Hand-over note, visit to the aquarium dealer group

They want a protein skimmer that stands in the sump under a reef tank of about 800 litres and takes dissolved waste out of the seawater day and night. They would take 1,000 a year.

**Space.** The sump compartment measures 330 x 210 mm inside. A shelf hangs 600 mm above the sump floor, and the collecting cup has to come out under it. Water in their sumps stands between 170 and 220 mm deep, and the owner must be able to trim the level inside the skimmer to suit.

**Performance.** At least 500 litres of air an hour, drawn in as fine bubbles. The cup should hold at least 1 litre.

**Supply.** They already sell a 24 V DC speed controller, good for 20 W. It has a three-pin M8 socket carrying +24 V, 0 V and a speed signal. Our scope ends at the plug.

**Handling.** The cup is emptied every few days, and they want to do that without taking it off. It comes off for washing about once a week. Twice a year the owner cleans everything, the pump included. None of this may need tools. Dry mass at most 3.5 kg. People will lift it by the body, sometimes while it is still full of water.

**Environment.** Warm seawater, salt crust and continuous running. No metal may touch the water, because it poisons corals.

**Flooding.** Their worst complaint about skimmers is a flooded one that goes on foaming until the cup runs over. If the water inside rises too far, ours should stop foaming by itself.

**Price.** Works cost no more than 180 euros, with all tooling written off over the first 3,000 pieces. They will not pay for tooling separately.

---

## What the brief comes down to

Air has to be drawn below the surface, so the pump must make more suction than the depth of water over its inlet. I choose a water flow of 1,000 l/h and aim at 650 l/h of air, which leaves room over the 500 asked.

The worst load is a lift by the body while it is full. The 134 mm bore holds 3.9 litres between deck and neck, or 39 N. With about 15 N of base and pump that makes 54 N, or 27 N at each of two fixings.

## Pump inside the body

A pump outside the body is easier to reach, but this one is 120 mm long from the motor's back to the end of its intake. In front of the 140 mm body it ends 190 mm from the axis. The air hook can swing out to 157 mm behind, which makes 347 mm against 330. Beside the body, the 64 mm motor flange reaches 134 mm from the axis. With 84 mm of lid on the other side that is 218 mm against 210.

So the pump lies inside, and the body lifts off over it. The inlet's end passes the bore with just under 2 mm to spare. The venturi is pushed through the body wall into the pump inlet, and a thumb screw in a lug pins the other side. With both out, and the level adjuster lifted from its tube, the body comes away.

## Bubbles without metal

The rotor runs wet, on a ceramic shaft in ceramic bushes, inside a blind well. The stator is potted behind the well's wall, so no shaft seal is needed. The wheel carries 36 pins in three rings, which chop the air.

The venturi's throat is 11 mm: 1,000 l/h through 95 mm² is 2.9 m/s, which gives 4.4 kPa. The inlet's axis is 64 mm above the floor, so 220 mm of water leaves 156 mm over it, or 1.6 kPa. The tightest point in the air path is the 4 mm nipple. There 650 l/h runs at 14 m/s and costs roughly 0.2 kPa.

## From wide body to narrow riser

Bubbles need a slow, wide column and foam needs a narrow one. Bores of 134 and 84 mm give an area ratio of 2.5, with a concave neck between them. The cup surrounds the riser: 99 mm of depth on 12,260 mm² holds 1.21 litres below the riser's lip.

The large tubes are clear acrylic with 3 mm walls. Walls of 5 mm would add about 0.5 kg and use up nearly all the mass allowance.

## A cup that twists off

A push-in socket must be pulled out against its seal with a litre of waste on top. A bayonet frees the cup by a 25 degree twist. The rigid collar is then clear after 9.5 mm of lift and the sponge ring under it after about 11 mm. One lug is longer, so the cup goes in one way only.

The face seal is closed-cell silicone sponge, pressed 25% with an estimated 35 N. The soft solid ring in the pump needs about 65 N on a 53 mm mean diameter. The same load per millimetre on this 91 mm ring would be 110 N, too much for an easy twist.

For emptying in place, a spigot in the cup floor feeds a hose and tap, which park upright on a tab.

## Setting the level

Standing the skimmer on blocks would mean moving the whole machine for each trim. Instead the cleaned water leaves through a slot in the deck, runs along a 7 mm deep channel in the base plate and rises in a side tube. There a screwed disc covers a 36 x 24 mm window.

I take a level of 310 mm inside and an outflow coefficient of 0.6. Then 170 mm of sump water needs about 280 mm² of opening, and 220 mm needs about 350 mm². The 34 mm stroke gives from about 60 to 740 mm². The M8 thread makes 27 turns of it, and an O-ring dragging on the thread keeps the setting.

## Stopping a flood

A second side tube shows the level inside. Its low lip stands at about 334 mm, and the bent air intake dips into the tube until its own mouth is level with that lip. Hung 8 mm higher it could swing freely over the tube, but would answer only to a strong spill. So it has to be lifted out, by 8 mm, before it is swung. When the tube spills, the intake drinks water and the air stops. The silencer below has a 2 mm weep hole, through which the venturi sucks it dry again.

## Where the tooling money goes

I reckon 6,000 euros for a mould, which is 2 euros a skimmer over 3,000 pieces. Moulding the twelve flat pieces would add 24 euros of tooling to each skimmer, so they are routed from sheet: mostly 6 and 10 mm PVC, with 15 mm PVC for the pump mount, acrylic for the silencer's foot and ABS for the lock flange. That asks for stock thicknesses and round inside corners.

Tubes are sawn from stock. The outside of the large ones varies by about 1 mm, so their ends that sit in grooves are turned 1 mm under size. Small round pieces are turned from PVC rod.

Moulds are kept for shapes that sheet and tube cannot give: neck, silencer shell, motor shell, bearing plate, pin wheel and volute. These have drafted walls. The silicone feet are compression moulded.

Stator, rotor, bushes, O-rings, nylon screws, hoses, tap, grommet and plug are bought.

## Putting it together

Feet, lug and deck go on the base plate first. The pump is built as a unit and screwed down from below. The cemented body, with neck, holder, bayonet ring and silencer, is lowered over it and fixed by the side screw and venturi. Side tubes, adjuster, hook and air hose follow, then the cup, drain hose, tap and lid.

## Check against the brief

- **Compartment 330 x 210 mm:** met. 292 mm with the hook swung out and the tap's handle outward; 181 mm over lid and air hose.
- **600 mm under the shelf:** met. 520 mm standing, 531 mm with the cup lifted free.
- **Sump depth 170 to 220 mm:** the openings cover it; to be tested wet.
- **Air 500 l/h, in fine bubbles:** both to be tested. The suction is a sum only.
- **Cup 1 litre, emptied in place:** met, 1.21 litres.
- **24 V, 20 W, M8 plug:** voltage and plug met. The stator is rated 13 W; its draw is to be tested.
- **No tools:** met in layout. The volute twists off by hand at an estimated 1.7 Nm, or 2.8 Nm at the tightest fit, which needs trying.
- **3.5 kg dry:** estimated at 2.9 kg, to be weighed.
- **Lifted full:** the side screw sees 27 N at up to 8 mm on its 4.8 mm root, about 20 MPa. The pump screw sees 27 x 98 / 40 = 66 N, about 5 MPa. Soaked PA6 yields at roughly 40 MPa, so both hold a steady lift. A jerk and the thread's notch are not in the sum and must be worked out. The cemented joints of lug and pump and the volute's bayonet are to be tested under this pull.
- **No metal in the water:** met in the pump, where the magnet is jacketed and the stator potted. The plug's pins are metal, and the cable as drawn leaves them at floor level. It must be made long enough to keep the plug above the water.
- **Warm seawater, salt crust, running day and night:** not shown. The wetted pieces are plastic, ceramic and rubber, but bush wear, the motor's heat and salt closing the 4 mm nipple call for a long run in warm seawater.
- **Stops foaming when flooded:** to be tested. The intake's mouth hangs level with the tube's low lip, so a light spill should reach it; wet foam may climb before that, and the pump must be restarted afterwards. The test must also show whether the lip itself stands low enough to stop wet foam.
- **180 euros:** not costed. The six moulds take 12 euros; the feet's mould, material, bought pieces and labour must be priced before release.

I accept some weak spots. The body's foot, the cable notch and the plate joint are not sealed and leak an estimated 110 to 160 l/h back to the sump, which the knob makes up. The venturi's wall seal has a plain band only 1.3 mm wide to bear on, so the tube's wall there must not fall below 2.7 mm. The pump's ring must stay a soft 40 Shore grade, or the volute will not twist off by hand.

design.py (build123d, millimetres) builds the pieces and their assembly, and ends with product, the parts list, where each made piece names the folder of its shop programs. Its other words: bodies: what moves as one, the first standing still; joins: how the copies of a body hold; joints: a tree, each at 0 in the pose drawn; after: joints that move first; holds_by: the pair that keeps a setting, or hand, or load; loose: taken away before the rest moves; stops: copies that meet at the end of a range; cables: drawn only; order: each copy with the way it comes from, and how far; show: about six seconds of the product at work; comes_out: pulls right out; in_place: wound, tied or threaded where it sits; carries: the load of its use; yearly: how many are made in a year; spec: the ratings, loads, sizes and flows of such a product; turn: leaves its place by turning. Part 1 of 2:

FILE: design.py
"""In-sump protein skimmer with a pin-wheel pump, for reef tanks of 600 to 1,000 litres."""
from math import atan2, degrees, radians, tan

from build123d import *


# Stock and fits
PLATE, SHEET, WALL, THIN = 10, 6, 3, 2  # thick and thin sheet; walls of the large and the small tubes
EDGE = 1  # chamfer on sheet
SNUG, FIT, PLAY = 0.2, 0.4, 0.6  # on the diameter: between turned or moulded faces; at routed faces and raw tube; loose
SIZED, BORE_PLAY = 1, 2  # on the diameter: large tube varies by 1, so its ends are turned down that far, and their seats stay clear of the raw bore
CORD, THIN_CORD, SQUEEZE, GLAND = 2, 1.5, 0.2, 1.4  # O-rings' cords; as shares of a cord, how far it is pressed and the width of its groove
LEAD = 0.8  # chamfer that an O-ring slides over
SEAT, RECESS = 2, 1  # depths of the grooves that locate tubes, and of the recesses under the holder
RAMP, RAMP_AT = 7, 3  # degrees: the slope on a bayonet lug's nose, and how far along the lug it ends
DRAFT = 0.8

# Base
BASE_W, DECK_W, SPAN = 155, 150, 65  # ovals; SPAN lies between their centres
FOOT_D, FOOT_H, FOOT_TIP = 14, 7, 4
STEM_D, STEM_L, BARB_D, BARB_L = 5, 4, 6.8, 3.5  # the feet button into the plate
FEET = [(-SPAN / 2 + i * 78, j * 52) for i in (-1, 1) for j in (-1, 1)]
DECK_Z = FOOT_H + PLATE
DECK_TOP = DECK_Z + PLATE
CHANNEL_X, CHANNEL_L, CHANNEL_W, CHANNEL_R, CHANNEL_DEPTH, ISLAND_D = -30, 180, 96, 24, 7, 16
SLOT_X, SLOT_L, SLOT_W = 50, 64, 18
GROOVE, SOCKET, POCKET = 3, 7, 2  # depths in the deck for the body, the side tubes and the pump mount
SCREW_D, SCREW_PITCH, SCREW_HOLE, SCREW_HEAD, SCREW_HEAD_H = 5, 0.8, 5.5, 20, 6  # M5
FRONT_SCREW, FRONT_SCREW_L = (0, -58), 20
PUMP_SCREW, PUMP_SCREW_L = (10, 0), 25  # under the pump's axis
LUG_X, LUG_W, LUG_H, LUG_TENON = -78, 30, 34, 6  # tapped through: its thread outholds the nylon screw
LOCK_Z, LOCK_D, LOCK_PITCH, LOCK_L = 50, 6, 1, 16  # M6; the side screw seats on the lug, and its tip pins the body
LOCK_HEAD_H, LOCK_COLLAR_D, LOCK_COLLAR, LOCK_HOLE = 4, 12, 7.5, LOCK_D + FIT

# Body
BODY_D, BODY_Z, BODY_TOP = 140, DECK_TOP - GROOVE, 303
CABLE_D, GROMMET_D, GROMMET_RIM, GROMMET_LIP, GROMMET_PANEL = 5, 8, 12, 1.8, 1.5  # grommet 8 x 5
GROMMET_Y = BODY_D / 2 - WALL + GROMMET_PANEL - 0.1  # the wall is thinned to here
CONNECTOR_R = 6.25  # M8 circular plug: +24 V, 0 V and the speed signal from the separate controller
CABLE_Z = DECK_TOP + GROMMET_RIM / 2  # the cable leaves at the back
NECK_FLANGE_D, NECK_FOOT_D, NECK_D, NECK_R, NECK_WALL = 146, 127, 102, 55, 3.5
HOLDER_Z = 334
HOLDER_TOP = HOLDER_Z + SHEET
ARM_END, ARM_W = -130, 80
RING_D, RING_SPIGOT_D = 126, 119  # the spigot centres the ring in the holder
SEAL_Z = HOLDER_TOP - SEAT  # the floor of that seat is the cup's seal face
BAYONET_REACH, BAYONET_H, BAYONET_PLAY, TWIST, RING_FUNNEL = 6, 3, 0.5, 25, 1.5
CUP_LUGS = [(0, 20), (120, 134), (240, 254)]  # from nose to tail, in degrees; the long one lets the cup in one way only

# Cup
COLLAR_D, COLLAR_GAP, PILOT_L, RISER_SEAT = 100, 0.5, 3, 6  # the pilot below the lugs enters the ring first
COLLAR_Z, CUP_LIFT = SEAL_Z + COLLAR_GAP, 15
CUP_RING_D, CUP_CORD, CUP_SQUEEZE = 88, 3, 0.25  # O-ring 88 x 3 of closed-cell silicone sponge, pressed on its face with about 35 N
CUP_GLAND_D, CUP_GLAND_W, CUP_GLAND_DEPTH = 96.5, 3.8, CUP_CORD * (1 - CUP_SQUEEZE) - COLLAR_GAP  # the ring is stretched on the inner flank
RISER_D, RISER_FOOT_Z, RISER_TOP = 90, COLLAR_Z + PLATE - RISER_SEAT, 489
RISER_BORE = RISER_D - 2 * WALL
CUP_D, LID_D, CUP_Z, HEIGHT = 160, 168, 384, 520
CUP_WALL_Z, LID_Z = CUP_Z + SHEET - SEAT, HEIGHT - SHEET
SKIRT_D, SKIRT_L = 110, 23
VENT_D, VENT_R, VENTS = 4, 65, 6
TAB_X, TAB_D = 102, 21
TAB_SLOT = 7.5  # the hose is squeezed out through it to lower the tap
DRAIN = (17, 66)  # y
SPIGOT_D, SPIGOT_BORE, SPIGOT_L, SPIGOT_SHANK_D, SPIGOT_HEAD_D = 9, 6, 16, 10, 12  # for the 7 mm hose
TAP_Z, TAP_D, TAP_L, TAP_TAIL, TAP_TAIL_D, PLUG_D, HANDLE_D = 433, 19, 40, 21, 10.5, 14, 33
DRAIN_HOSE, AIR_HOSE, HOSE_GRIP = (7, 10), (5, 8), 0.03  # bore and outside; how far the ends are under their tails
HOSE_LEAD = 10  # from a tail to the hose's first corner, so that it bends without a kink

# Level control
SIDE_D, SIDE_X, SIDE_Y, SIDE_Z = 32, -100, 36, DECK_TOP - SOCKET
REGULATOR_TOP, OVERFLOW_TOP, OVERFLOW_SLANT = 343, 338, 17
WINDOW_Z, WINDOW_L, WINDOW_W = 88, 36, 24  # the disc nearly shuts it at its stop
SUMP_DEPTHS, TICK_W, TICK_DEPTH = (150, 250), 1, 0.5  # ticks for the least and the greatest water depth
CAP_D, CAP_H, CAP_PLUG, CAP_BORE = 37, 10, 8, 28.8  # the tube's mouth is bored to size for the plug
SIDE_RING_D, CAP_RING_D, CAP_RING_AT = 31.5, 25, 4.5  # O-rings 31.5 x 2 in the sockets and 25 x 2 on the cap
ROD_RING_D, ROD_RING_AT = 7.5, 6  # O-ring 7.5 x 1.5 in the cap drags on the thread and keeps the setting
KNOB_D, KNOB_H, KNOB_GAP, STROKE = 36, 10, 4, 34
KNOB_Z = REGULATOR_TOP + CAP_H + KNOB_GAP
ROD_D, ROD_PITCH, SHANK_D = 8, 1.25, 9  # M8
ROD_SEAT, ROD_FLAT = 7, 1  # in the knob
ROD_THREAD, RELIEF_D, RELIEF_W = ROD_SEAT + CAP_H + CAP_PLUG + STROKE, 6.3, 2.5  # the shoulder under the relief ends the stroke
DISC_D, DISC_Z, DISC_H, DISC_SEAT = 27, 76, 7, 5  # passes the tightest raw bore, 27.3
ROD_Z = DISC_Z + DISC_H - DISC_SEAT
ROD_L = KNOB_Z + ROD_SEAT - ROD_Z

# Air path
SILENCER_X, SILENCER_CAP_D, SILENCER_FOOT_D, SILENCER_L = -108, 37, 34, 62
SHELL_TOP_D, SHELL_FOOT_D, SHELL_SEAT = 31, 26, 3
SILENCER_TOP = HOLDER_Z + RECESS
SILENCER_Z = SILENCER_TOP - PLATE + SHELL_SEAT - SILENCER_L
SILENCER_FLOOR, SILENCER_SOCKET, SILENCER_RING_D = 3, 5, 26  # the foot pulls off for cleaning; O-ring 26 x 1.5
PIPE_D, PIPE_WALL, PIPE_L, PIPE_OFFSET, PIPE_TAIL_D, PIPE_OUT = 8, 1.5, 40, 6.5, 7, 12  # two overlapping pipes with hose tails
PIPE_SEAT, WEEP_D, WEEP_Z = 4.5, 2, 1.5  # the venturi sucks the silencer dry through the weep hole
HOOK_X, OUTLET_PIPE_X = SILENCER_X - PIPE_OFFSET, SILENCER_X + PIPE_OFFSET
SILENCER_FOOT_Z = SILENCER_Z - SILENCER_FLOOR
HOOK_D, HOOK_WALL, HOOK_STEM, HOOK_R, HOOK_BEND, HOOK_LEG = 10, 2, 19.5, 12, 140, 28  # the mouth hangs level with the overflow tube's low lip
HOOK_RING_D, HOOK_SEAT = 9.5, 4  # O-ring 9.5 x 2 and the hook's seat in the silencer's cap
HOOK_Z = SILENCER_TOP - HOOK_SEAT
HOOK_LIFT, HOOK_SWING = 8, (-186, 99)  # lifted clear of the overflow tube, it swings until it meets the regulator's cap
HOOK_AIM = degrees(atan2(-SIDE_Y, SIDE_X - HOOK_X))
VENTURI_D, VENTURI_FLANGE_D, VENTURI_FLANGE, VENTURI_OUT, NIPPLE_AT = 20, 30, 6, 20, 13
VENTURI_IN, VENTURI_HOLE, THROAT_D, MOUTH_D = 16, 21, 11, 16
VENTURI_RING_D, VENTURI_RING_AT, WALL_RING_AT = 17.5, 10, 2.5  # O-rings 17.5 x 1.5 in the pump's inlet and 17.5 x 2 in the body's wall
WALL_LAND, WALL_LEAD, WALL_LEAD_W = 5, 0.9, 0.5  # length of the venturi's land in the wall; depth and width of the 30 degree lead-ins on land and hole
NIPPLE_D, NIPPLE_BORE, NIPPLE_ROOT, NIPPLE_TIP, NIPPLE_TILT = 6, 4, 6.5, 26, 40
NIPPLE_WAY = Vector(0, 0, 1).rotate(Axis.X, -NIPPLE_TILT)

# Pump; x is measured from the body's axis, z from the pump's
PUMP_Z = 64
MOUNT_L, MOUNT_W, MOUNT_H, MOUNT_R, MOUNT_T = 69, 84, 15, 4, SHEET + POCKET
RAIL_IN, RAIL_OUT = 21, 25
MOUNT_HOLE, MOUNT_HOLES = 4, [(x, y) for x in (-14, 32) for y in (-35, 35)]
MOTOR_D, MOTOR_BACK, MOTOR_FRONT, MOTOR_FACE, MOTOR_WALL = 60, -30, 19, 22.5, 3.5
MOUNT_X = MOTOR_BACK + MOUNT_L / 2
RIBS, RIB_STEP, RIB_D = 5, 15, 3
BELOW = PUMP_Z - DECK_TOP - SHEET  # from the axis down to the mount
FLANGE_W, FLANGE_R = 64, 7
PEG_D, PEG_L, FLANGE_PEGS, PLATE_PEGS = 3, 2, [(26, 26), (-26, -26)], [(18, 0), (-18, 0)]  # they locate the lock flange and key the bearing plate
WELL_D, WELL_WALL, WELL_END = 22.4, 1.6, -18
STATOR_D, STATOR_BORE, STATOR_X, STATOR_L = 52.6, 26, -24, 40
POTTING_X, CABLE_DROP = MOTOR_BACK + 1, 20  # level of the resin
MAGNET_D, MAGNET_L, SHAFT_D, SHAFT_FLAT, END_PLAY, SHAFT_PLAY = 20, 30, 5, 0.5, 0.25, 0.06
BUSH_D, BUSH_L, BUSH_SEAT, BOSS_D, BUSH_RING_D = 10, 6, 5, 14, 8  # each bush floats in an O-ring 8 x 1.5 and lines up on the shaft
REAR_BUSH_X = WELL_END - BUSH_SEAT
MAGNET_X = REAR_BUSH_X + BUSH_L + END_PLAY
FRONT_BUSH_X = MAGNET_X + MAGNET_L + END_PLAY
BEARING_PLATE_D, REGISTER, PUMP_RING_D = 56, 4, 51  # O-ring 51 x 2 seals the volute and clamps the plate; it is soft, so that a hand twists the volute on
WHEEL_X, WHEEL_D, WHEEL_T, HUB_D, HUB_L, HUB_PRESS, PIN_D, PIN_L = 24, 44, 2.5, 10, 10, 0.1, 2.6, 16
PIN_RINGS = [(9.5, 8), (14.5, 12), (19.5, 16)]  # radius, count
VOLUTE_D, VOLUTE_BACK, VOLUTE_FRONT, VOLUTE_WALL = 58, MOTOR_FACE + SNUG, 50, 3.5
VOLUTE_LUGS, VOLUTE_REACH, VOLUTE_LUG_T, VOLUTE_TWIST = [(55, 45), (235, 225)], 3.2, 2.8, -22  # the volute twists off by hand
PUMP_RING_X = VOLUTE_BACK - CORD * (1 - SQUEEZE)
PORT_D, INLET_END, INLET_RIBS, INLET_PITCH = 25, 64, 5, 1.8
OUTLET, OUTLET_H = (36, -14), 46
ADAPTER_D, ADAPTER_H, ADAPTER_SEAT, DISCHARGE_L = 35, 20, 9, 57
ADAPTER_Z = PUMP_Z + OUTLET_H - ADAPTER_SEAT

UP = (Align.CENTER, Align.CENTER, Align.MIN)
DOWN = (Align.CENTER, Align.CENTER, Align.MAX)
CUT = Mode.SUBTRACT


def half(points, plane=Plane.XZ):
    """Half the section of a round piece: (r, z) about Z, or (x, r) about X."""
    with BuildSketch(plane) as sketch:
        Polygon(*points, align=None)
    return sketch.sketch


def band(d, wall):
    """The ring that a tube's end covers."""
    with BuildSketch() as sketch:
        Circle(d / 2)
        Circle(d / 2 - wall, mode=CUT)
    return sketch.sketch


def groove(d, play=FIT):
    """The seat of a large tube: it fits the turned outside and clears the raw bore."""
    return band(d - SIZED + play, WALL + (BORE_PLAY - SIZED + play) / 2)


def flatted(d, flat):
    """A shaft's section with a flat on +x."""
    with BuildSketch() as sketch:
        Circle(d / 2)
        with Locations((d - flat, 0)):
            Rectangle(d, d, mode=CUT)
    return sketch.sketch


def gland(bore, z, cord):
    """The corners, upward, of an O-ring's groove in a spigot that fits the bore."""
    r, root, w = (bore - FIT) / 2, bore / 2 - cord * (1 - SQUEEZE), GLAND * cord / 2
    return [(r, z - w), (root, z - w), (root, z + w), (r, z + w)]


def rim(part, side):
    """The outer edges of the top (-1) or bottom (0) face."""
    return part.faces().filter_by(Plane.XY).group_by(Axis.Z)[side].sort_by(SortBy.AREA)[-1].outer_wire().edges()


def tube(d, wall, length):
    with BuildPart() as p:
        extrude(band(d, wall), length)
    return p.part


def sized_end(d, depth):
    """The corners, inward, of a large tube's end that is turned true for a seat of that depth."""
    r = (d - SIZED) / 2
    return [(r - 0.5, 0), (r, 0.5), (r, depth + 0.5), (d / 2, depth + 0.5)] if depth else [(d / 2, 0)]


def large_tube(d, length, foot=SEAT, top=SEAT):
    with BuildPart() as p:
        revolve(half([(d / 2 - WALL, 0), *sized_end(d, foot), *[(r, length - z) for r, z in sized_end(d, top)[::-1]], (d / 2 - WALL, length)]), Axis.Z)
    return p.part


def taper(length):
    return length * tan(radians(DRAFT))


def bayonet(d, reach, lugs, turns=(0,), play=0):
    """A disc with round-ended lugs; with play, the room that they need between those turns."""
    with BuildSketch() as sketch:
        Circle(d / 2 + play)
        for lug in lugs:
            SlotArc(Edge.make_circle(d / 2, start_angle=min(lug) + min(turns), end_angle=max(lug) + max(turns)), 2 * (reach + play))
        fillet([v for v in sketch.vertices() if abs(Vector(v).length - d / 2 - play) < 0.01 and abs(v.Y) > 0.01], 0.4 * reach)
    return sketch.sketch


def ramped_lugs(d, reach, lugs, thickness):
    """A bayonet's lugs on a narrow ring. Their noses slope, so that the twist presses the seal."""
    with BuildPart() as p:
        extrude(bayonet(d, reach, lugs), thickness, dir=(0, 0, 1))
        for nose, tail in lugs:
            way = 1 if tail > nose else -1
            with Locations(Rot(0, 0, nose + way * RAMP_AT) * Pos(d / 2, 0, thickness) * Rot(way * RAMP, 0, 0)):
                Box(3 * reach, 6 * reach, thickness, align=UP, mode=CUT)
        Hole(d / 2 - 1)
    return p.part


# Base
def make_base_plate():
    with BuildPart() as p:
        with BuildSketch(), Locations((-SPAN / 2, 0)):
            SlotCenterToCenter(SPAN, BASE_W)
        extrude(amount=PLATE)
        chamfer(rim(p, 0) + rim(p, -1), EDGE)
        with BuildSketch(Plane.XY.offset(PLATE)):  # the channel leads the water from the slot to the side tubes
            with Locations((CHANNEL_X, 0)):
                RectangleRounded(CHANNEL_L, CHANNEL_W, CHANNEL_R)
            with Locations(PUMP_SCREW):
                Circle(ISLAND_D / 2, mode=CUT)
        extrude(amount=-CHANNEL_DEPTH, mode=CUT)
        with Locations(FRONT_SCREW, PUMP_SCREW):
            Hole(SCREW_HOLE / 2)
        with Locations(*[(*at, PLATE) for at in FEET]):
            CounterBoreHole(STEM_D / 2, (BARB_D + PLAY) / 2, PLATE - STEM_L)
    return p.part


def make_deck():
    with BuildPart() as p:
        with BuildSketch(), Locations((-SPAN / 2, 0)):
            SlotCenterToCenter(SPAN, DECK_W)
        extrude(amount=PLATE)
        chamfer(rim(p, -1), EDGE)
        extrude(Pos(0, 0, PLATE) * groove(BODY_D, PLAY), -GROOVE, mode=CUT)
        with BuildSketch(Plane.XY.offset(PLATE)), Locations((MOUNT_X, 0)):  # the pocket aims the pump at the venturi
            RectangleRounded(MOUNT_L + FIT, MOUNT_W + FIT, MOUNT_R + FIT / 2)
        extrude(amount=-POCKET, mode=CUT)
        with BuildSketch(), Locations((SLOT_X, 0)):
            SlotOverall(SLOT_L, SLOT_W, rotation=90)
        extrude(amount=PLATE, mode=CUT)
        with BuildSketch(Plane.XY.offset(PLATE)), Locations((LUG_X, 0)):
            SlotCenterToCenter(LUG_W, SHEET + FIT, rotation=90)
        extrude(amount=-LUG_TENON, mode=CUT)
        with Locations((SIDE_X, SIDE_Y, PLATE), (SIDE_X, -SIDE_Y, PLATE)):
            CounterBoreHole(SIDE_D / 2 - THIN, (SIDE_D + FIT) / 2, SOCKET)
            with Locations((0, 0, -SOCKET / 2)):
                Cylinder(SIDE_D / 2 + CORD * (1 - SQUEEZE), GLAND * CORD, mode=CUT)
        with Locations(FRONT_SCREW):
            Hole(SCREW_D / 2)
        with Locations(PUMP_SCREW):
            Hole(SCREW_HOLE / 2)
    return p.part


def make_lug():
    """Lies flat, with the screw's hole at the origin and its foot toward -x."""
    foot = DECK_TOP - LUG_TENON - LOCK_Z
    crown = DECK_TOP + LUG_H - LUG_W / 2 - LOCK_Z
    with BuildPart() as p:
        with BuildSketch():
            with Locations((crown, 0)):
                Circle(LUG_W / 2)
                Rectangle(crown - foot, LUG_W, align=(Align.MAX, Align.CENTER))
            Circle(LOCK_D / 2, mode=CUT)
        extrude(amount=SHEET)
    return p.part


def make_foot():
    neck = FOOT_H + STEM_L
    with BuildPart() as p:
        revolve(half([(0, 0), (FOOT_TIP / 2, 0), (FOOT_D / 2, FOOT_H - 2), (FOOT_D / 2, FOOT_H), (STEM_D / 2, FOOT_H), (STEM_D / 2, neck),
                      (BARB_D / 2, neck), (BARB_D / 2, neck + 0.5), (STEM_D / 2 - 0.5, neck + BARB_L), (0, neck + BARB_L)]), Axis.Z)
    return p.part


def thumb_screw(length, d=SCREW_D, head=SCREW_HEAD_H, collar=0):
    with BuildPart() as p:
        with BuildSketch(Plane.XY.offset(collar)):
            Circle(SCREW_HEAD / 2)
            with PolarLocations(SCREW_HEAD / 2, 30):
                Rectangle(0.7, 0.7, rotation=45, mode=CUT)  # knurl
        extrude(amount=head)
        if collar:
            Cylinder(LOCK_COLLAR_D / 2, collar, align=UP)
        Cylinder(d / 2, length, align=DOWN)
        chamfer(rim(p, 0), 0.8)
    return p.part


# Body
def make_reaction_tube():
    with BuildPart() as p:
        add(large_tube(BODY_D, BODY_TOP - BODY_Z, foot=GROOVE))
        with Locations(Plane.YZ.offset(BODY_D / 2)), Locations((0, PUMP_Z - BODY_Z)):
            Hole(VENTURI_HOLE / 2, 2 * WALL)
        bore = p.faces().filter_by(GeomType.CYLINDER).sort_by(Axis.X)[-1]
        mouth = bore.edges().filter_by(lambda e: (e @ 0.5).X > (BODY_D - WALL) / 2 and e.geom_type != GeomType.LINE)
        chamfer(mouth, WALL_LEAD, WALL_LEAD_W, reference=bore)  # the O-ring's lead-in follows the curved wall
        with BuildSketch(Plane.YZ), Locations((0, LOCK_Z - BODY_Z)):
            Circle(LOCK_HOLE / 2)
        extrude(amount=-BODY_D, mode=CUT)
        with BuildSketch(Plane.XZ):  # notch for the cable's grommet
            SlotCenterToCenter(2 * (CABLE_Z - BODY_Z), GROMMET_D, rotation=90)
        extrude(amount=-BODY_D, mode=CUT)
        with BuildSketch(Plane.XZ.offset(-GROMMET_Y)):
            SlotCenterToCenter(2 * (CABLE_Z - BODY_Z), GROMMET_RIM + 2, rotation=90)
        extrude(amount=-WALL, mode=CUT)
    return p.part


def make_neck():
    """z = 0 lies on the reaction tube."""
    r, seat, top, deck = NECK_FLANGE_D / 2, (BODY_D - SIZED + FIT) / 2, HOLDER_Z + RECESS - BODY_TOP, SHEET - SEAT
    with BuildPart() as p:
        with BuildSketch(Plane.XZ) as section:
            with BuildLine():
                Polyline((NECK_FOOT_D / 2 - NECK_WALL + 0.5, 0), (seat, 0), (seat, -SEAT), (r - EDGE, -SEAT), (r, EDGE - SEAT),
                         (r - 0.06, deck - EDGE), (r - EDGE, deck), (NECK_FOOT_D / 2, deck))
                RadiusArc((NECK_FOOT_D / 2, deck), (NECK_D / 2, top), NECK_R)
                Line((NECK_D / 2, top), (NECK_D / 2 - NECK_WALL, top))
                RadiusArc((NECK_D / 2 - NECK_WALL, top), (NECK_FOOT_D / 2 - NECK_WALL + 0.5, 0), -NECK_R - NECK_WALL - 4)
            make_face()
            fillet(section.vertices().sort_by_distance((NECK_FOOT_D / 2, deck, 0))[0], 2)
        revolve(axis=Axis.Z)
    return p.part


def make_holder():
    with BuildPart() as p:
        with BuildSketch() as plan:
            Rectangle(-ARM_END, ARM_W, align=(Align.MAX, Align.CENTER))
            fillet(plan.vertices().group_by(Axis.X)[0], 10)
            Circle(RING_D / 2)
            fillet([v for v in plan.vertices() if v.X > -RING_D / 2], 20)
            with Locations((SIDE_X, SIDE_Y), (SIDE_X, -SIDE_Y)):
                Circle((SIDE_D + FIT) / 2, mode=CUT)  # open clips for the side tubes
            Circle(RISER_BORE / 2, mode=CUT)
            with Locations((HOOK_X, 0)):
                Circle((HOOK_D + PLAY) / 2, mode=CUT)
        extrude(amount=SHEET)
        with Locations((0, 0, SHEET)):
            Hole((RING_SPIGOT_D + FIT) / 2, SEAT)
        with Locations((SILENCER_X, 0)):
            Cylinder((SILENCER_CAP_D + FIT) / 2, RECESS, align=UP, mode=CUT)
        Cylinder((NECK_D + PLAY) / 2, RECESS, align=UP, mode=CUT)
    return p.part


def make_bayonet_ring():
    """z = 0 lies on the seal face."""
    with BuildPart() as p:
        Cylinder(RING_SPIGOT_D / 2, SEAT, align=UP)
        with Locations((0, 0, SEAT)):
            Cylinder(RING_D / 2, PLATE - SEAT, align=UP)
        chamfer(rim(p, -1), EDGE / 2)
        extrude(bayonet(COLLAR_D, BAYONET_REACH, CUP_LUGS, (TWIST,), BAYONET_PLAY), PLATE, dir=(0, 0, 1), mode=CUT)
        chamfer(p.faces().sort_by(Axis.Z)[-1].inner_wires()[0].edges(), RING_FUNNEL)  # leads the pilot and the lugs in
        extrude(bayonet(COLLAR_D, BAYONET_REACH, CUP_LUGS, (0, TWIST), BAYONET_PLAY), COLLAR_GAP + PILOT_L + BAYONET_H, dir=(0, 0, 1), mode=CUT)
    return p.part

# Cup
def make_collar():
    with BuildPart() as p:
        Cylinder(COLLAR_D / 2, PLATE, align=UP)
        chamfer(rim(p, 0), EDGE)
        with Locations((0, 0, PILOT_L)):
            add(ramped_lugs(COLLAR_D, BAYONET_REACH, CUP_LUGS, BAYONET_H))
        with Locations((0, 0, PLATE)):
            CounterBoreHole(RISER_BORE / 2, (RISER_D - SIZED + FIT) / 2, RISER_SEAT)
        extrude(band(CUP_GLAND_D, CUP_GLAND_W), CUP_GLAND_DEPTH, mode=CUT)
    return p.part


def make_riser_foot():
    return large_tube(RISER_D, CUP_Z + SEAT - RISER_FOOT_Z, foot=RISER_SEAT)


def make_riser():
    return large_tube(RISER_D, RISER_TOP - CUP_WALL_Z, top=0)


def make_cup_wall():
    return large_tube(CUP_D, LID_Z + SEAT - CUP_WALL_Z)


def make_skirt():
    return large_tube(SKIRT_D, SKIRT_L, foot=0)


def make_cup_floor():
    lean = (LID_D - TAB_D) / 2 / TAB_X
    flank = Vector(lean, (1 - lean**2) ** 0.5)
    a, b = flank * LID_D / 2, flank * TAB_D / 2 + Vector(TAB_X, 0)
    with BuildPart() as p:
        with BuildSketch() as plan:
            with BuildLine():
                ThreePointArc(a, (-LID_D / 2, 0), (a.X, -a.Y))
                Line((a.X, -a.Y), (b.X, -b.Y))
                ThreePointArc((b.X, -b.Y), (TAB_X + TAB_D / 2, 0), b)
                Line(b, a)
            make_face()
            with Locations((TAB_X, 0)):
                Circle((DRAIN_HOSE[1] + PLAY) / 2, mode=CUT)
                Rectangle(TAB_D, TAB_SLOT, align=(Align.MIN, Align.CENTER), mode=CUT)
            fillet([v for v in plan.vertices() if v.X > TAB_X and abs(v.Y) < TAB_SLOT], 1.5)
        extrude(amount=SHEET, dir=(0, 0, 1))
        chamfer(rim(p, 0) + rim(p, -1), EDGE)
        extrude(Pos(0, 0, SHEET) * groove(CUP_D), -SEAT, mode=CUT)
        with Locations(Plane.XY.offset(SHEET), -Plane.XY):  # the riser and its foot butt on the ledge between two seats
            CounterBoreHole(RISER_BORE / 2, (RISER_D - SIZED + FIT) / 2, SEAT)
        with Locations((*DRAIN, SHEET)):
            CounterBoreHole((SPIGOT_SHANK_D + SNUG) / 2, (SPIGOT_HEAD_D + FIT) / 2, SEAT)
    return p.part


def make_lid():
    with BuildPart() as p:
        Cylinder(LID_D / 2, SHEET, align=UP)
        chamfer(p.edges().filter_by(GeomType.CIRCLE), EDGE)
        extrude(groove(CUP_D, PLAY), SEAT, mode=CUT)
        extrude(groove(SKIRT_D), SEAT, mode=CUT)
        with PolarLocations(VENT_R, VENTS):
            Hole(VENT_D / 2)
    return p.part


def barbed(d, bore, length):
    """A hose tail from z = 0 up, with a bead behind its tip."""
    r = d / 2
    with BuildPart() as p:
        revolve(half([(bore / 2, 0), (r, 0), (r, length - 4.5), (r + 0.5, length - 3.5), (r + 0.5, length - 3), (r - 0.2, length), (bore / 2, length)]), Axis.Z)
    return p.part


def make_drain_spigot():
    with BuildPart() as p:
        add(barbed(SPIGOT_D, SPIGOT_BORE, SHEET + SPIGOT_L))
        for d, length in ((SPIGOT_SHANK_D, SHEET), (SPIGOT_HEAD_D, SEAT)):
            extrude(band(d, (d - SPIGOT_BORE) / 2), length)
    return p.part


def make_tap_body():
    r, z, bore = TAP_TAIL_D / 2, TAP_L / 2, DRAIN_HOSE[0] / 2
    barbs = [(r + out, z + k * TAP_TAIL) for out, k in ((0, 0.55), (0.55, 0.55), (-0.3, 0.8), (0.3, 0.8), (-0.9, 1))]
    with BuildPart() as p:
        revolve(half([(bore, 0), (TAP_D / 2, 0), (TAP_D / 2, z), (r, z), *barbs, (bore, z + TAP_TAIL)]), Axis.Z)
        mirror(about=Plane.XY)
        with Locations(Plane.XZ):
            Cylinder(11, 24)
            with Locations((0, 0, -9)):
                Cylinder(PLUG_D / 2 + 0.02, 22, align=UP, mode=CUT)
        Cylinder(bore, TAP_L, mode=CUT)
    return p.part


def make_tap_handle():
    """Its plug lies along z, and the blade points along the bore."""
    r, face = HANDLE_D / 2, 12.2
    with BuildPart() as p:
        revolve(half([(0, -8.8), (PLUG_D / 2, -8.8), (PLUG_D / 2, face), (r, face), (r, face + 3), (r - 4, face + 5.5), (0, face + 7)]), Axis.Z)
        with BuildSketch(Plane.XY.offset(face)) as blade:
            Polygon((-5, -r), (5, -r), (5, r + 2), (3, 2 * r), (-3, 2 * r), (-5, r + 2), align=None)
            fillet(blade.vertices().group_by(Axis.Y)[0] + blade.vertices().group_by(Axis.Y)[-1], 2.5)
        extrude(amount=16)
        chamfer(rim(p, -1), 1.5)
        with BuildSketch(Plane.XY.offset(face + 3.5)):  # grip grooves on both sides of the blade
            with Locations((0, 6)), GridLocations(r + 4, 7.5, 2, 6):
                Rectangle(r, 3)
        extrude(amount=16, mode=CUT)
        with Locations(Plane.XZ):
            Cylinder(DRAIN_HOSE[0] / 2, TAP_L, mode=CUT)
    return p.part


def hose(size, corners, ends):
    """A hose that curves past corners; each end (mouth, way into the hose, tail's diameter, length on the tail) is stretched over its tail."""
    r, outer = size[0] / 2, size[1] / 2
    wall, flare = outer - r, 2.5
    planes = [Plane(Vector(mouth) + Vector(way) * (length + flare), z_dir=way) for mouth, way, _, length in ends]
    first, last = [(plane.origin, plane.origin + plane.z_dir * HOSE_LEAD) for plane in planes]
    points = [*first, *map(Vector, corners), *last[::-1]]
    with BuildLine() as path:
        at = points[0]
        for a, b, c in zip(points, points[1:], points[2:]):
            reach = 0.48 * min((b - a).length, (c - b).length)
            straight = Line(at, b + (a - b).normalized() * reach)
            at = b + (c - b).normalized() * reach
            TangentArc(straight @ 1, at, tangent=straight % 1)
        Line(at, points[-1])
    with BuildPart() as p:
        sweep(planes[0] * band(size[1], wall), path.line)
        for plane, (_, _, tail, length) in zip(planes, ends):
            d = tail * (1 - HOSE_GRIP)
            cuff = half([(r - 0.1, 0.5), (outer + 0.1, 0.5), (d / 2 + wall, -flare), (d / 2 + wall, -flare - length), (d / 2, -flare - length), (d / 2, -flare)])
            revolve(plane * cuff, Axis(plane.origin, plane.z_dir))
    return p.part


def make_drain_hose():
    corners = [(17, 79, 315), (19, 79, 250), (27, 77, 185), (42, 70, 132), (58, 57, 101), (76, 16, 95), (89, -4, 105), (97, -16, 145), (97, -3, 220), (97, 0, 310)]
    return hose(DRAIN_HOSE, corners, [((*DRAIN, CUP_Z - 2), (0, 0, -1), SPIGOT_D, SPIGOT_L - 2), ((TAB_X, 0, TAP_Z - TAP_L / 2), (0, 0, -1), TAP_TAIL_D, TAP_TAIL)])


def make_air_hose():
    mouth = Vector(BODY_D / 2 + NIPPLE_AT, 0, PUMP_Z) + NIPPLE_WAY * (NIPPLE_TIP - 6)
    corners = [(82, 35, 98), (68, 76, 96), (32, 94, 91), (-8, 92, 81), (-48, 72, 82), (-72, 43, 95), (-85, 14, 126), (-89, 4, 175)]
    return hose(AIR_HOSE, corners, [(mouth, NIPPLE_WAY, NIPPLE_D, 6), ((OUTLET_PIPE_X, 0, SILENCER_FOOT_Z - 2), (0, 0, -1), PIPE_TAIL_D, PIPE_OUT - 2)])


# Level control
def make_regulator_tube():
    with BuildPart() as p:
        add(tube(SIDE_D, THIN, REGULATOR_TOP - SIDE_Z))
        with Locations((0, 0, REGULATOR_TOP - SIDE_Z)):
            Hole(CAP_BORE / 2, CAP_PLUG + 1)
        chamfer(rim(p, 0) + p.faces().sort_by(Axis.Z)[-1].inner_wires()[0].edges(), LEAD)
        with BuildSketch(Plane.XZ), Locations((0, WINDOW_Z - SIDE_Z)):
            SlotOverall(WINDOW_L, WINDOW_W, rotation=90)
        extrude(amount=SIDE_D, mode=CUT)
    return p.part


def make_overflow_tube():
    length = OVERFLOW_TOP - SIDE_Z
    with BuildPart() as p:
        add(tube(SIDE_D, THIN, length + SIDE_D))
        chamfer(rim(p, 0), LEAD)
        split(bisect_by=Plane.XY.offset(length).rotated((OVERFLOW_SLANT, 0, 0)), keep=Keep.BOTTOM)
        with Locations(*[(-SIDE_D / 2, 0, z - SIDE_Z) for z in SUMP_DEPTHS]):
            Box(2 * TICK_DEPTH, SIDE_D, TICK_W, mode=CUT)
    return p.part


def make_regulator_cap():
    r, plug = CAP_D / 2, (CAP_BORE - FIT) / 2
    with BuildPart() as p:
        revolve(half([(ROD_D / 2, -CAP_PLUG), (plug - 0.5, -CAP_PLUG), (plug, 1 - CAP_PLUG), *gland(CAP_BORE, -CAP_RING_AT, CORD),
                      (plug, 0), (r - EDGE, 0), (r, EDGE), (r, CAP_H - EDGE), (r - EDGE, CAP_H), (ROD_D / 2, CAP_H)]), Axis.Z)
        with Locations((0, 0, ROD_RING_AT)):
            Cylinder(ROD_D / 2 + THIN_CORD * (1 - SQUEEZE), GLAND * THIN_CORD, mode=CUT)
    return p.part


def make_rod():
    r, shoulder = ROD_D / 2, ROD_L - ROD_THREAD
    with BuildPart() as p:
        revolve(half([(0, 0), (SHANK_D / 2, 0), (SHANK_D / 2, shoulder), (RELIEF_D / 2, shoulder), (RELIEF_D / 2, shoulder + RELIEF_W),
                      (r, shoulder + RELIEF_W), (r, ROD_L - 0.8), (r - 0.8, ROD_L), (0, ROD_L)]), Axis.Z)
        with Locations((ROD_D - ROD_FLAT, 0, ROD_L)):
            Box(ROD_D, ROD_D, ROD_SEAT, align=DOWN, mode=CUT)
    return p.part


def make_knob():
    with BuildPart() as p:
        Cylinder(KNOB_D / 2, KNOB_H, align=UP)
        chamfer(p.edges().filter_by(GeomType.CIRCLE), EDGE)
        with BuildSketch() as seat:
            add(flatted(ROD_D + SNUG, ROD_FLAT))
            fillet(seat.vertices().group_by(Axis.X)[-1], 1.3)
        extrude(amount=ROD_SEAT, mode=CUT)
    return p.part


def make_throttle_disc():
    with BuildPart() as p:
        Cylinder(DISC_D / 2, DISC_H, align=UP)
        chamfer(p.edges().filter_by(GeomType.CIRCLE), EDGE / 2)
        with Locations((0, 0, DISC_H)):
            Hole((SHANK_D + FIT) / 2, DISC_SEAT)
    return p.part


# Air path
def make_silencer_cap():
    """Its face at z = 0 is cemented into the holder's recess, which closes the groove for the hook's O-ring."""
    with BuildPart() as p:
        Cylinder(SILENCER_CAP_D / 2, PLATE, align=UP)
        chamfer(rim(p, -1), EDGE / 2)
        extrude(Pos(0, 0, PLATE) * band(SHELL_TOP_D + FIT, WALL), -SHELL_SEAT, mode=CUT)
        with Locations((PIPE_OFFSET, 0, PLATE)):
            CounterBoreHole(HOOK_D / 2 - HOOK_WALL, (PIPE_D + SNUG) / 2, PIPE_SEAT)
        with Locations((PIPE_OFFSET, 0)):
            Cylinder((HOOK_D + PLAY) / 2, HOOK_SEAT, align=UP, mode=CUT)
            Cylinder(HOOK_D / 2 + CORD * (1 - SQUEEZE), GLAND * CORD, align=UP, mode=CUT)
    return p.part


def shell_r(z):
    return (SHELL_FOOT_D + (SHELL_TOP_D - SHELL_FOOT_D) * z / SILENCER_L) / 2


def make_silencer_foot():
    with BuildPart() as p:
        Cylinder(SILENCER_FOOT_D / 2, SILENCER_FLOOR + SILENCER_SOCKET, align=UP)
        chamfer(rim(p, -1), EDGE)
        with Locations((0, 0, SILENCER_FLOOR + SILENCER_SOCKET / 2)):
            Cylinder(shell_r(SILENCER_SOCKET) + FIT / 2, SILENCER_SOCKET, mode=CUT)
            Cylinder(shell_r(SILENCER_SOCKET / 2) + THIN_CORD * (1 - SQUEEZE), GLAND * THIN_CORD, mode=CUT)
        with Locations((PIPE_OFFSET, 0)):
            Hole((PIPE_TAIL_D + SNUG) / 2)
    return p.part


def make_silencer_shell():
    low, high = SHELL_FOOT_D / 2, SHELL_TOP_D / 2
    with BuildPart() as p:
        revolve(half([(low - THIN, 0), (low, 0), (high, SILENCER_L), (high - THIN, SILENCER_L)]), Axis.Z)
        chamfer(rim(p, 0), EDGE / 2)
    return p.part


def make_silencer_pipe():
    """z = 0 lies at the shoulder behind its tail."""
    with BuildPart() as p:
        extrude(band(PIPE_D, PIPE_WALL), -PIPE_L)
        extrude(band(PIPE_TAIL_D, PIPE_WALL - (PIPE_D - PIPE_TAIL_D) / 2), SILENCER_FLOOR + PIPE_OUT)
        chamfer(rim(p, -1), EDGE / 2)
        with Locations(Plane.YZ), Locations((0, -WEEP_Z)):
            Cylinder(WEEP_D / 2, PIPE_D, align=DOWN, mode=CUT)
    return p.part


def hook_path():
    with BuildLine() as path:
        stem = Line((0, 0), (0, HOOK_STEM))
        bend = JernArc(stem @ 1, stem % 1, HOOK_R, -HOOK_BEND)
        Line(bend @ 1, bend @ 1 + bend % 1 * HOOK_LEG)
    return Plane.XZ * path.wire()


def make_suction_hook():
    with BuildPart() as p:
        sweep(band(HOOK_D, HOOK_WALL), hook_path())
        chamfer([face.outer_wire().edge() for face in p.faces().filter_by(GeomType.PLANE)], EDGE / 2)
    return p.part


def make_venturi():
    """z = 0 lies on the body's wall; the water runs toward -z, and the nipple stands on +x."""
    r, spigot, land, flange = VENTURI_D / 2, (VENTURI_D - FIT) / 2, (VENTURI_HOLE - FIT) / 2, VENTURI_FLANGE_D / 2
    with BuildPart() as p:
        revolve(half([(MOUTH_D / 2, -VENTURI_IN), (spigot - 0.5, -VENTURI_IN), (spigot, 1 - VENTURI_IN), *gland(VENTURI_D, -VENTURI_RING_AT, THIN_CORD),
                      (spigot, -WALL_LAND - WALL_LEAD), (land, -WALL_LAND), *gland(VENTURI_HOLE, -WALL_RING_AT, CORD),
                      (land, 0), (flange, 0), (flange, VENTURI_FLANGE - 0.5), (flange - 0.5, VENTURI_FLANGE), (r, VENTURI_FLANGE), (r, VENTURI_OUT),
                      (MOUTH_D / 2, VENTURI_OUT), (THROAT_D / 2, NIPPLE_AT + NIPPLE_BORE), (THROAT_D / 2, NIPPLE_AT - NIPPLE_BORE)]), Axis.Z)
        with Locations(Plane.YZ), Locations((0, NIPPLE_AT)):
            Cylinder(NIPPLE_BORE / 2, r, align=UP, mode=CUT)
            with Locations((0, 0, NIPPLE_ROOT)):
                Cylinder((NIPPLE_D + SNUG) / 2, r, align=UP, mode=CUT)
    return p.part


def make_air_nipple():
    return barbed(NIPPLE_D, NIPPLE_BORE, NIPPLE_TIP - NIPPLE_ROOT)


# Pump
def make_pump_mount():
    with BuildPart() as p:
        with BuildSketch(), Locations((MOUNT_X, 0)):
            RectangleRounded(MOUNT_L, MOUNT_W, MOUNT_R)
        extrude(amount=MOUNT_T)
        with BuildSketch():  # the rails follow the draft of the motor's runners
            Polygon((MOTOR_BACK, RAIL_IN - taper(MOTOR_FRONT - MOTOR_BACK)), (MOTOR_FRONT, RAIL_IN), (MOTOR_FRONT, RAIL_OUT), (MOTOR_BACK, RAIL_OUT), align=None)
            mirror(about=Plane.XZ)
        extrude(amount=MOUNT_H, dir=(0, 0, 1))
        with Locations(*MOUNT_HOLES):
            Hole(MOUNT_HOLE / 2)
        with Locations(PUMP_SCREW):
            Hole(SCREW_D / 2)
    return p.part


def flange():
    """The outline of the motor's square flange and of the lock flange."""
    w, top = FLANGE_W / 2, FLANGE_W - BELOW
    with BuildSketch() as sketch:
        Polygon((w, 0), (w - 0.6, top), (0.6 - w, top), (-w, 0), (0.6 - w, -BELOW), (w - 0.6, -BELOW), align=None)
        fillet([v for v in sketch.vertices() if abs(v.Y) > 1], FLANGE_R)
    return sketch.sketch


def stator_room(back):
    """Half section of the room round the rotor's well, from its floor to back."""
    floor, room, sleeve = STATOR_X + STATOR_L, MOTOR_D / 2 - MOTOR_WALL, WELL_D / 2 + WELL_WALL
    return half([(back, 0), (REAR_BUSH_X - 2, 0), (REAR_BUSH_X - 2, BOSS_D / 2), (WELL_END - 2, BOSS_D / 2 + 0.2), (WELL_END - 2, sleeve - taper(floor - WELL_END + 2)),
                 (floor, sleeve), (floor, room), (back, room + taper(floor - back))])


def make_motor_shell():
    r, well, seat, length = MOTOR_D / 2, WELL_D / 2, (BUSH_D + FIT) / 2, MOTOR_FRONT - MOTOR_BACK
    recess, mouth = (BEARING_PLATE_D + FIT) / 2, seat + taper(BUSH_SEAT)
    with BuildPart() as p:
        with Locations(Plane((MOTOR_FRONT, 0, 0), x_dir=(0, 1, 0), z_dir=(-1, 0, 0))):
            Cone(r, r - taper(length), length, align=UP)
            for side in (0, 180):
                with PolarLocations(r - 0.6, RIBS, side - RIB_STEP * (RIBS - 1) / 2, RIB_STEP * RIBS):
                    Cone(RIB_D / 2, RIB_D / 2 - taper(length), length, align=UP)
        with BuildSketch(Plane((MOTOR_FRONT, 0, -BELOW), x_dir=(0, -1, 0), z_dir=(-1, 0, 0))):  # runners
            with GridLocations(2 * RAIL_IN - MOTOR_WALL - FIT, 0, 2, 1):
                Rectangle(MOTOR_WALL, BELOW / 2, align=(Align.CENTER, Align.MIN))
        extrude(amount=length, taper=DRAFT)
        extrude(Plane.YZ.offset(MOTOR_FACE) * flange(), MOTOR_FACE - MOTOR_FRONT, dir=(-1, 0, 0), taper=1)
        revolve(stator_room(MOTOR_BACK), Axis.X, mode=CUT)
        revolve(half([(MOTOR_FACE, 0), (MOTOR_FACE, recess + 0.1), (MOTOR_FRONT, recess), (MOTOR_FRONT, well), (WELL_END, well - taper(MOTOR_FRONT - WELL_END)),
                      (WELL_END, mouth + 0.4), (WELL_END - LEAD, mouth), (REAR_BUSH_X, seat), (REAR_BUSH_X, 0)]), Axis.X, mode=CUT)  # the bearing plate's recess and the rotor's well
        for x, pegs in ((MOTOR_FACE, FLANGE_PEGS), (MOTOR_FRONT, PLATE_PEGS)):
            with Locations(Plane.YZ.offset(x)), Locations(*pegs):
                Cone(PEG_D / 2, PEG_D / 2 - 0.1, PEG_L, align=UP)
    return p.part


def make_stator():
    return tube(STATOR_D, (STATOR_D - STATOR_BORE) / 2, STATOR_L)


def make_potting():
    """Resin that casts the stator and the end of its cable solid in the shell."""
    with BuildPart() as p:
        revolve(stator_room(POTTING_X), Axis.X)
        with Locations(Plane.YZ.offset(STATOR_X)):
            add(make_stator(), mode=CUT)
            with Locations((0, -CABLE_DROP)):
                Cylinder(CABLE_D / 2, STATOR_X - POTTING_X, align=DOWN, mode=CUT)
    return p.part

def make_lock_flange():
    """z = 0 is cemented on the motor's face; the volute's lugs twist under its lips."""
    chord = ((PORT_D / 2 + 1) ** 2 - (OUTLET[0] - MOTOR_FACE - SHEET) ** 2) ** 0.5
    with BuildPart() as p:
        with BuildSketch():
            add(flange())
            add(bayonet(VOLUTE_D, VOLUTE_REACH, VOLUTE_LUGS, (VOLUTE_TWIST,), PLAY / 2), mode=CUT)
            with Locations(Rot(), Rot(0, 0, VOLUTE_TWIST)), Locations((OUTLET[1], 0)):  # the outlet swings in this gap
                Rectangle(2 * chord, FLANGE_W, align=(Align.CENTER, Align.MIN), mode=CUT)
        extrude(amount=SHEET, dir=(0, 0, 1))
        extrude(bayonet(VOLUTE_D, VOLUTE_REACH, VOLUTE_LUGS, (0, VOLUTE_TWIST), PLAY / 2), VOLUTE_BACK + VOLUTE_LUG_T - MOTOR_FACE, dir=(0, 0, 1), mode=CUT)
        with Locations(*FLANGE_PEGS):
            Cylinder((PEG_D + SNUG) / 2, PEG_L + 0.5, align=UP, mode=CUT)
    return p.part


def make_grommet():
    with BuildPart() as p:
        Cylinder(GROMMET_RIM / 2, GROMMET_PANEL + 2 * GROMMET_LIP)
        fillet(p.edges().filter_by(GeomType.CIRCLE), 0.7)
        extrude(band(GROMMET_RIM + 2, (GROMMET_RIM + 2 - GROMMET_D) / 2), GROMMET_PANEL / 2, both=True, mode=CUT)
        Hole(CABLE_D / 2)
    return p.part


def make_rotor():
    """Rotor, bushes, wheel and bearing plate are built along z, which becomes the pump's x."""
    with BuildPart() as p:
        with Locations((0, 0, MAGNET_X)):
            Cylinder(MAGNET_D / 2, MAGNET_L, align=UP)
        with Locations((0, 0, REAR_BUSH_X + 1)):
            Cylinder(SHAFT_D / 2, WHEEL_X - REAR_BUSH_X - 1, align=UP)
        extrude(Pos(0, 0, WHEEL_X) * flatted(SHAFT_D, SHAFT_FLAT), HUB_L)
        chamfer(rim(p, 0) + rim(p, -1), 0.3)
    return p.part


def make_bush():
    r, bore = BUSH_D / 2, (SHAFT_D + SHAFT_PLAY) / 2
    with BuildPart() as p:
        revolve(half([(bore, 0), (r, 0), *gland(BUSH_D + FIT, BUSH_L / 2, THIN_CORD), (r, BUSH_L), (bore, BUSH_L)]), Axis.Z)
    return p.part


def make_bearing_plate():
    r, hub, seat, eye = BEARING_PLATE_D / 2, FRONT_BUSH_X + BUSH_L - BUSH_SEAT, (BUSH_D + FIT) / 2, SHAFT_D / 2 + 0.5
    ring, mouth = PUMP_RING_D / 2 + 0.3, seat + taper(BUSH_SEAT)
    register, tip = (WELL_D - SNUG) / 2, MOTOR_FRONT - REGISTER  # follows the draft of the rotor's well and centres the front bush on it
    with BuildPart() as p:
        revolve(half([(eye, MOTOR_FACE), (ring - 0.05, MOTOR_FACE), (ring, PUMP_RING_X), (r, PUMP_RING_X), (r, MOTOR_FRONT), (register, MOTOR_FRONT), (register - taper(REGISTER), tip),
                      (register - 1.3, tip), (register - 1.4, MOTOR_FRONT), (BOSS_D / 2 + 0.2, MOTOR_FRONT), (BOSS_D / 2, hub), (mouth + 0.4, hub), (mouth, hub + LEAD),
                      (seat, hub + BUSH_SEAT), (eye, hub + BUSH_SEAT)]), Axis.Z)
        with Locations((0, 0, MOTOR_FACE)):
            with PolarLocations(BOSS_D / 2 + 1.5, 3):
                Hole(1)  # let cooling water into the well
            with Locations(*PLATE_PEGS):
                Hole((PEG_D + SNUG) / 2)
    return p.part


def make_pin_wheel():
    with BuildPart() as p:
        Cylinder(WHEEL_D / 2, WHEEL_T, align=UP)
        Cone(HUB_D / 2, HUB_D / 2 - 0.3, HUB_L, align=UP)
        for radius, count in PIN_RINGS:
            with Locations((0, 0, WHEEL_T)), PolarLocations(radius, count, 180 / count):
                Cone(PIN_D / 2, PIN_D / 2 - 0.25, PIN_L, align=UP)
        fillet([e for e in p.edges().filter_by(GeomType.CIRCLE).filter_by_position(Axis.Z, WHEEL_T - 0.1, WHEEL_T + 0.1) if e.radius < HUB_D], 0.6)
        extrude(flatted(SHAFT_D - HUB_PRESS, SHAFT_FLAT), HUB_L, mode=CUT)  # pressed on up to the end of the flat, which drives it
    return p.part


def volute_room():
    """Half sections of the wheel's chamber and of the inlet."""
    r, front, seat, eye = VOLUTE_D / 2 - VOLUTE_WALL, VOLUTE_FRONT - VOLUTE_WALL, BODY_D / 2 - VENTURI_IN - 1, MOUTH_D / 2
    socket = VENTURI_D / 2 - taper(BODY_D / 2 - VENTURI_RING_AT - seat)
    mouth = socket + taper(INLET_END - LEAD - seat)
    return (half([(VOLUTE_BACK, 0), (VOLUTE_BACK, r), (front - 1.5, r - 0.4), (front, r - 3), (front, 0)]),
            half([(front, 0), (front, eye), (seat, eye + 0.2), (seat, socket), (INLET_END - LEAD, mouth), (INLET_END, mouth + LEAD / 2), (INLET_END, 0)]))


def make_volute():
    r, port = VOLUTE_D / 2, PORT_D / 2
    ribs = [(INLET_END - (INLET_RIBS - k / 2) * INLET_PITCH, port - 0.6 * (k % 2)) for k in range(2 * INLET_RIBS)]
    with BuildPart() as p:
        revolve(half([(VOLUTE_BACK, 0), (VOLUTE_BACK, r), (VOLUTE_FRONT - 3, r), (VOLUTE_FRONT - 2, r - 1),
                      (VOLUTE_FRONT, port), *ribs, (INLET_END, port - 0.6), (INLET_END, 0)]), Axis.X)
        with Locations(Plane.YZ.offset(VOLUTE_BACK)):
            add(ramped_lugs(VOLUTE_D, VOLUTE_REACH, VOLUTE_LUGS, VOLUTE_LUG_T))
        with Locations(OUTLET):
            Cone(port + taper(OUTLET_H - ADAPTER_SEAT), port - taper(ADAPTER_SEAT), OUTLET_H, align=UP)
            Cone(port - WALL, port - WALL + taper(OUTLET_H), OUTLET_H, align=UP, mode=CUT)
        for room in volute_room():
            revolve(room, Axis.X, mode=CUT)
    return p.part


def make_outlet_adapter():
    r, seat, stop = ADAPTER_D / 2, (PORT_D + FIT) / 2, PORT_D / 2 - THIN
    with BuildPart() as p:
        revolve(half([(seat, 0), (r - 0.5, 0), (r - 0.5, ADAPTER_H - 2.5), (r, ADAPTER_H - 1.5), (r, ADAPTER_H), (seat, ADAPTER_H), (seat, ADAPTER_H - ADAPTER_SEAT),
                      (stop, ADAPTER_H - ADAPTER_SEAT), (stop, ADAPTER_SEAT), (seat, ADAPTER_SEAT)]), Axis.Z)
    return p.part


def make_discharge_tube():
    return tube(PORT_D, THIN, DISCHARGE_L)


def o_ring(d, cord):
    with BuildPart() as p:
        Torus((d + cord) / 2, cord / 2)
    return p.part


def make_plug():
    with BuildPart() as p:
        revolve(half([(0, 0), (5.45, 0), (5.45, 10), (CONNECTOR_R, 10), (CONNECTOR_R, 32), (5, 32), (5, 36.5), (4, 36.5), (4, 43), (2.8, 43), (2.8, 36), (0, 36)]), Axis.Z)
        with Locations((0, 0, 36)), PolarLocations(1.7, 3):
            Cylinder(0.5, 5.5, align=UP)
    return p.part


def along_x(x, y=0, z=PUMP_Z):
    return Location((x, y, z), (0, 90, 0))


def across_pump(x):
    return Pos(0, 0, PUMP_Z) * Plane.YZ.offset(x).location


VENTURI_PLACE = along_x(BODY_D / 2) * Rot(0, 0, 180 - NIPPLE_TILT)
HOOK_PLACE = Location((HOOK_X, 0, HOOK_Z), (0, 0, HOOK_AIM))
PLUG_AT = (0, 125, CONNECTOR_R)

if __name__ == "__main__":
    foot, side_ring, pipe = make_foot(), o_ring(SIDE_RING_D, CORD), Rot(180, 0, 0) * make_silencer_pipe()
    bush, bush_ring = make_bush(), o_ring(BUSH_RING_D, THIN_CORD)
    assembly = Compound(children=[
        Pos(0, 0, FOOT_H) * make_base_plate(),  # Base plate-1
        *[Pos(*at) * foot for at in FEET],  # Foot
        Pos(0, 0, DECK_Z) * make_deck(),  # Deck-1
        *[Pos(SIDE_X, y, DECK_TOP - SOCKET / 2) * side_ring for y in (SIDE_Y, -SIDE_Y)],  # Socket O-ring
        Location((LUG_X + SHEET / 2, 0, LOCK_Z), (0, -90, 0)) * make_lug(),  # Lug-1
        Location((LUG_X - SHEET / 2, 0, LOCK_Z), (0, -90, 0)) * thumb_screw(LOCK_L, LOCK_D, LOCK_HEAD_H, LOCK_COLLAR),  # Side screw-1
        Location((*FRONT_SCREW, FOOT_H), (180, 0, 0)) * thumb_screw(FRONT_SCREW_L),  # Base screw-1
        Location((*PUMP_SCREW, FOOT_H), (180, 0, 0)) * thumb_screw(PUMP_SCREW_L),  # Pump screw-1
        Pos(0, 0, BODY_Z) * make_reaction_tube(),  # Reaction tube-1
        Pos(0, 0, BODY_TOP) * make_neck(),  # Neck-1
        Pos(0, 0, HOLDER_Z) * make_holder(),  # Holder-1
        Pos(0, 0, SEAL_Z) * make_bayonet_ring(),  # Bayonet ring-1
        Pos(0, 0, COLLAR_Z) * make_collar(),  # Collar-1
        Pos(0, 0, SEAL_Z + CUP_CORD * (1 - CUP_SQUEEZE) / 2) * o_ring(CUP_RING_D, CUP_CORD),  # Cup O-ring-1
        Pos(0, 0, RISER_FOOT_Z) * make_riser_foot(),  # Riser foot-1
        Pos(0, 0, CUP_WALL_Z) * make_riser(),  # Riser-1
        Pos(0, 0, CUP_Z) * make_cup_floor(),  # Cup floor-1
        Pos(0, 0, CUP_WALL_Z) * make_cup_wall(),  # Cup wall-1
        Pos(0, 0, LID_Z) * make_lid(),  # Lid-1
        Pos(0, 0, LID_Z + SEAT - SKIRT_L) * make_skirt(),  # Skirt-1
        Location((*DRAIN, CUP_Z + SHEET), (180, 0, 0)) * make_drain_spigot(),  # Drain spigot-1
        make_drain_hose(),  # Drain hose-1
        Pos(TAB_X, 0, TAP_Z) * make_tap_body(),  # Tap body-1
        Location((TAB_X, 0, TAP_Z), (90, 0, 0)) * make_tap_handle(),  # Tap handle-1
        Pos(SIDE_X, SIDE_Y, SIDE_Z) * make_regulator_tube(),  # Regulator tube-1
        Pos(SIDE_X, SIDE_Y, REGULATOR_TOP) * make_regulator_cap(),  # Regulator cap-1
        Pos(SIDE_X, SIDE_Y, REGULATOR_TOP - CAP_RING_AT) * o_ring(CAP_RING_D, CORD),  # Cap O-ring-1
        Pos(SIDE_X, SIDE_Y, REGULATOR_TOP + ROD_RING_AT) * o_ring(ROD_RING_D, THIN_CORD),  # Rod O-ring-1
        Pos(SIDE_X, SIDE_Y, ROD_Z) * make_rod(),  # Rod-1
        Pos(SIDE_X, SIDE_Y, KNOB_Z) * make_knob(),  # Knob-1
        Pos(SIDE_X, SIDE_Y, DISC_Z) * make_throttle_disc(),  # Throttle disc-1
        Pos(SIDE_X, -SIDE_Y, SIDE_Z) * make_overflow_tube(),  # Overflow tube-1
        Location((SILENCER_X, 0, SILENCER_TOP), (0, 180, 0)) * make_silencer_cap(),  # Silencer cap-1
        Pos(SILENCER_X, 0, SILENCER_Z) * make_silencer_shell(),  # Silencer shell-1
        Pos(SILENCER_X, 0, SILENCER_FOOT_Z) * make_silencer_foot(),  # Silencer foot-1
        Pos(SILENCER_X, 0, SILENCER_Z + SILENCER_SOCKET / 2) * o_ring(SILENCER_RING_D, THIN_CORD),  # Silencer O-ring-1
        Pos(HOOK_X, 0, SILENCER_TOP - PLATE + PIPE_SEAT - PIPE_L) * pipe,  # Silencer pipe-1
        Pos(OUTLET_PIPE_X, 0, SILENCER_Z) * pipe,  # Silencer pipe-2
        HOOK_PLACE * make_suction_hook(),  # Suction hook-1
        Pos(HOOK_X, 0, SILENCER_TOP - GLAND * CORD / 2) * o_ring(HOOK_RING_D, CORD),  # Hook O-ring-1
        make_air_hose(),  # Air hose-1
        VENTURI_PLACE * make_venturi(),  # Venturi-1
        along_x(BODY_D / 2 - VENTURI_RING_AT) * o_ring(VENTURI_RING_D, THIN_CORD),  # Venturi O-ring-1
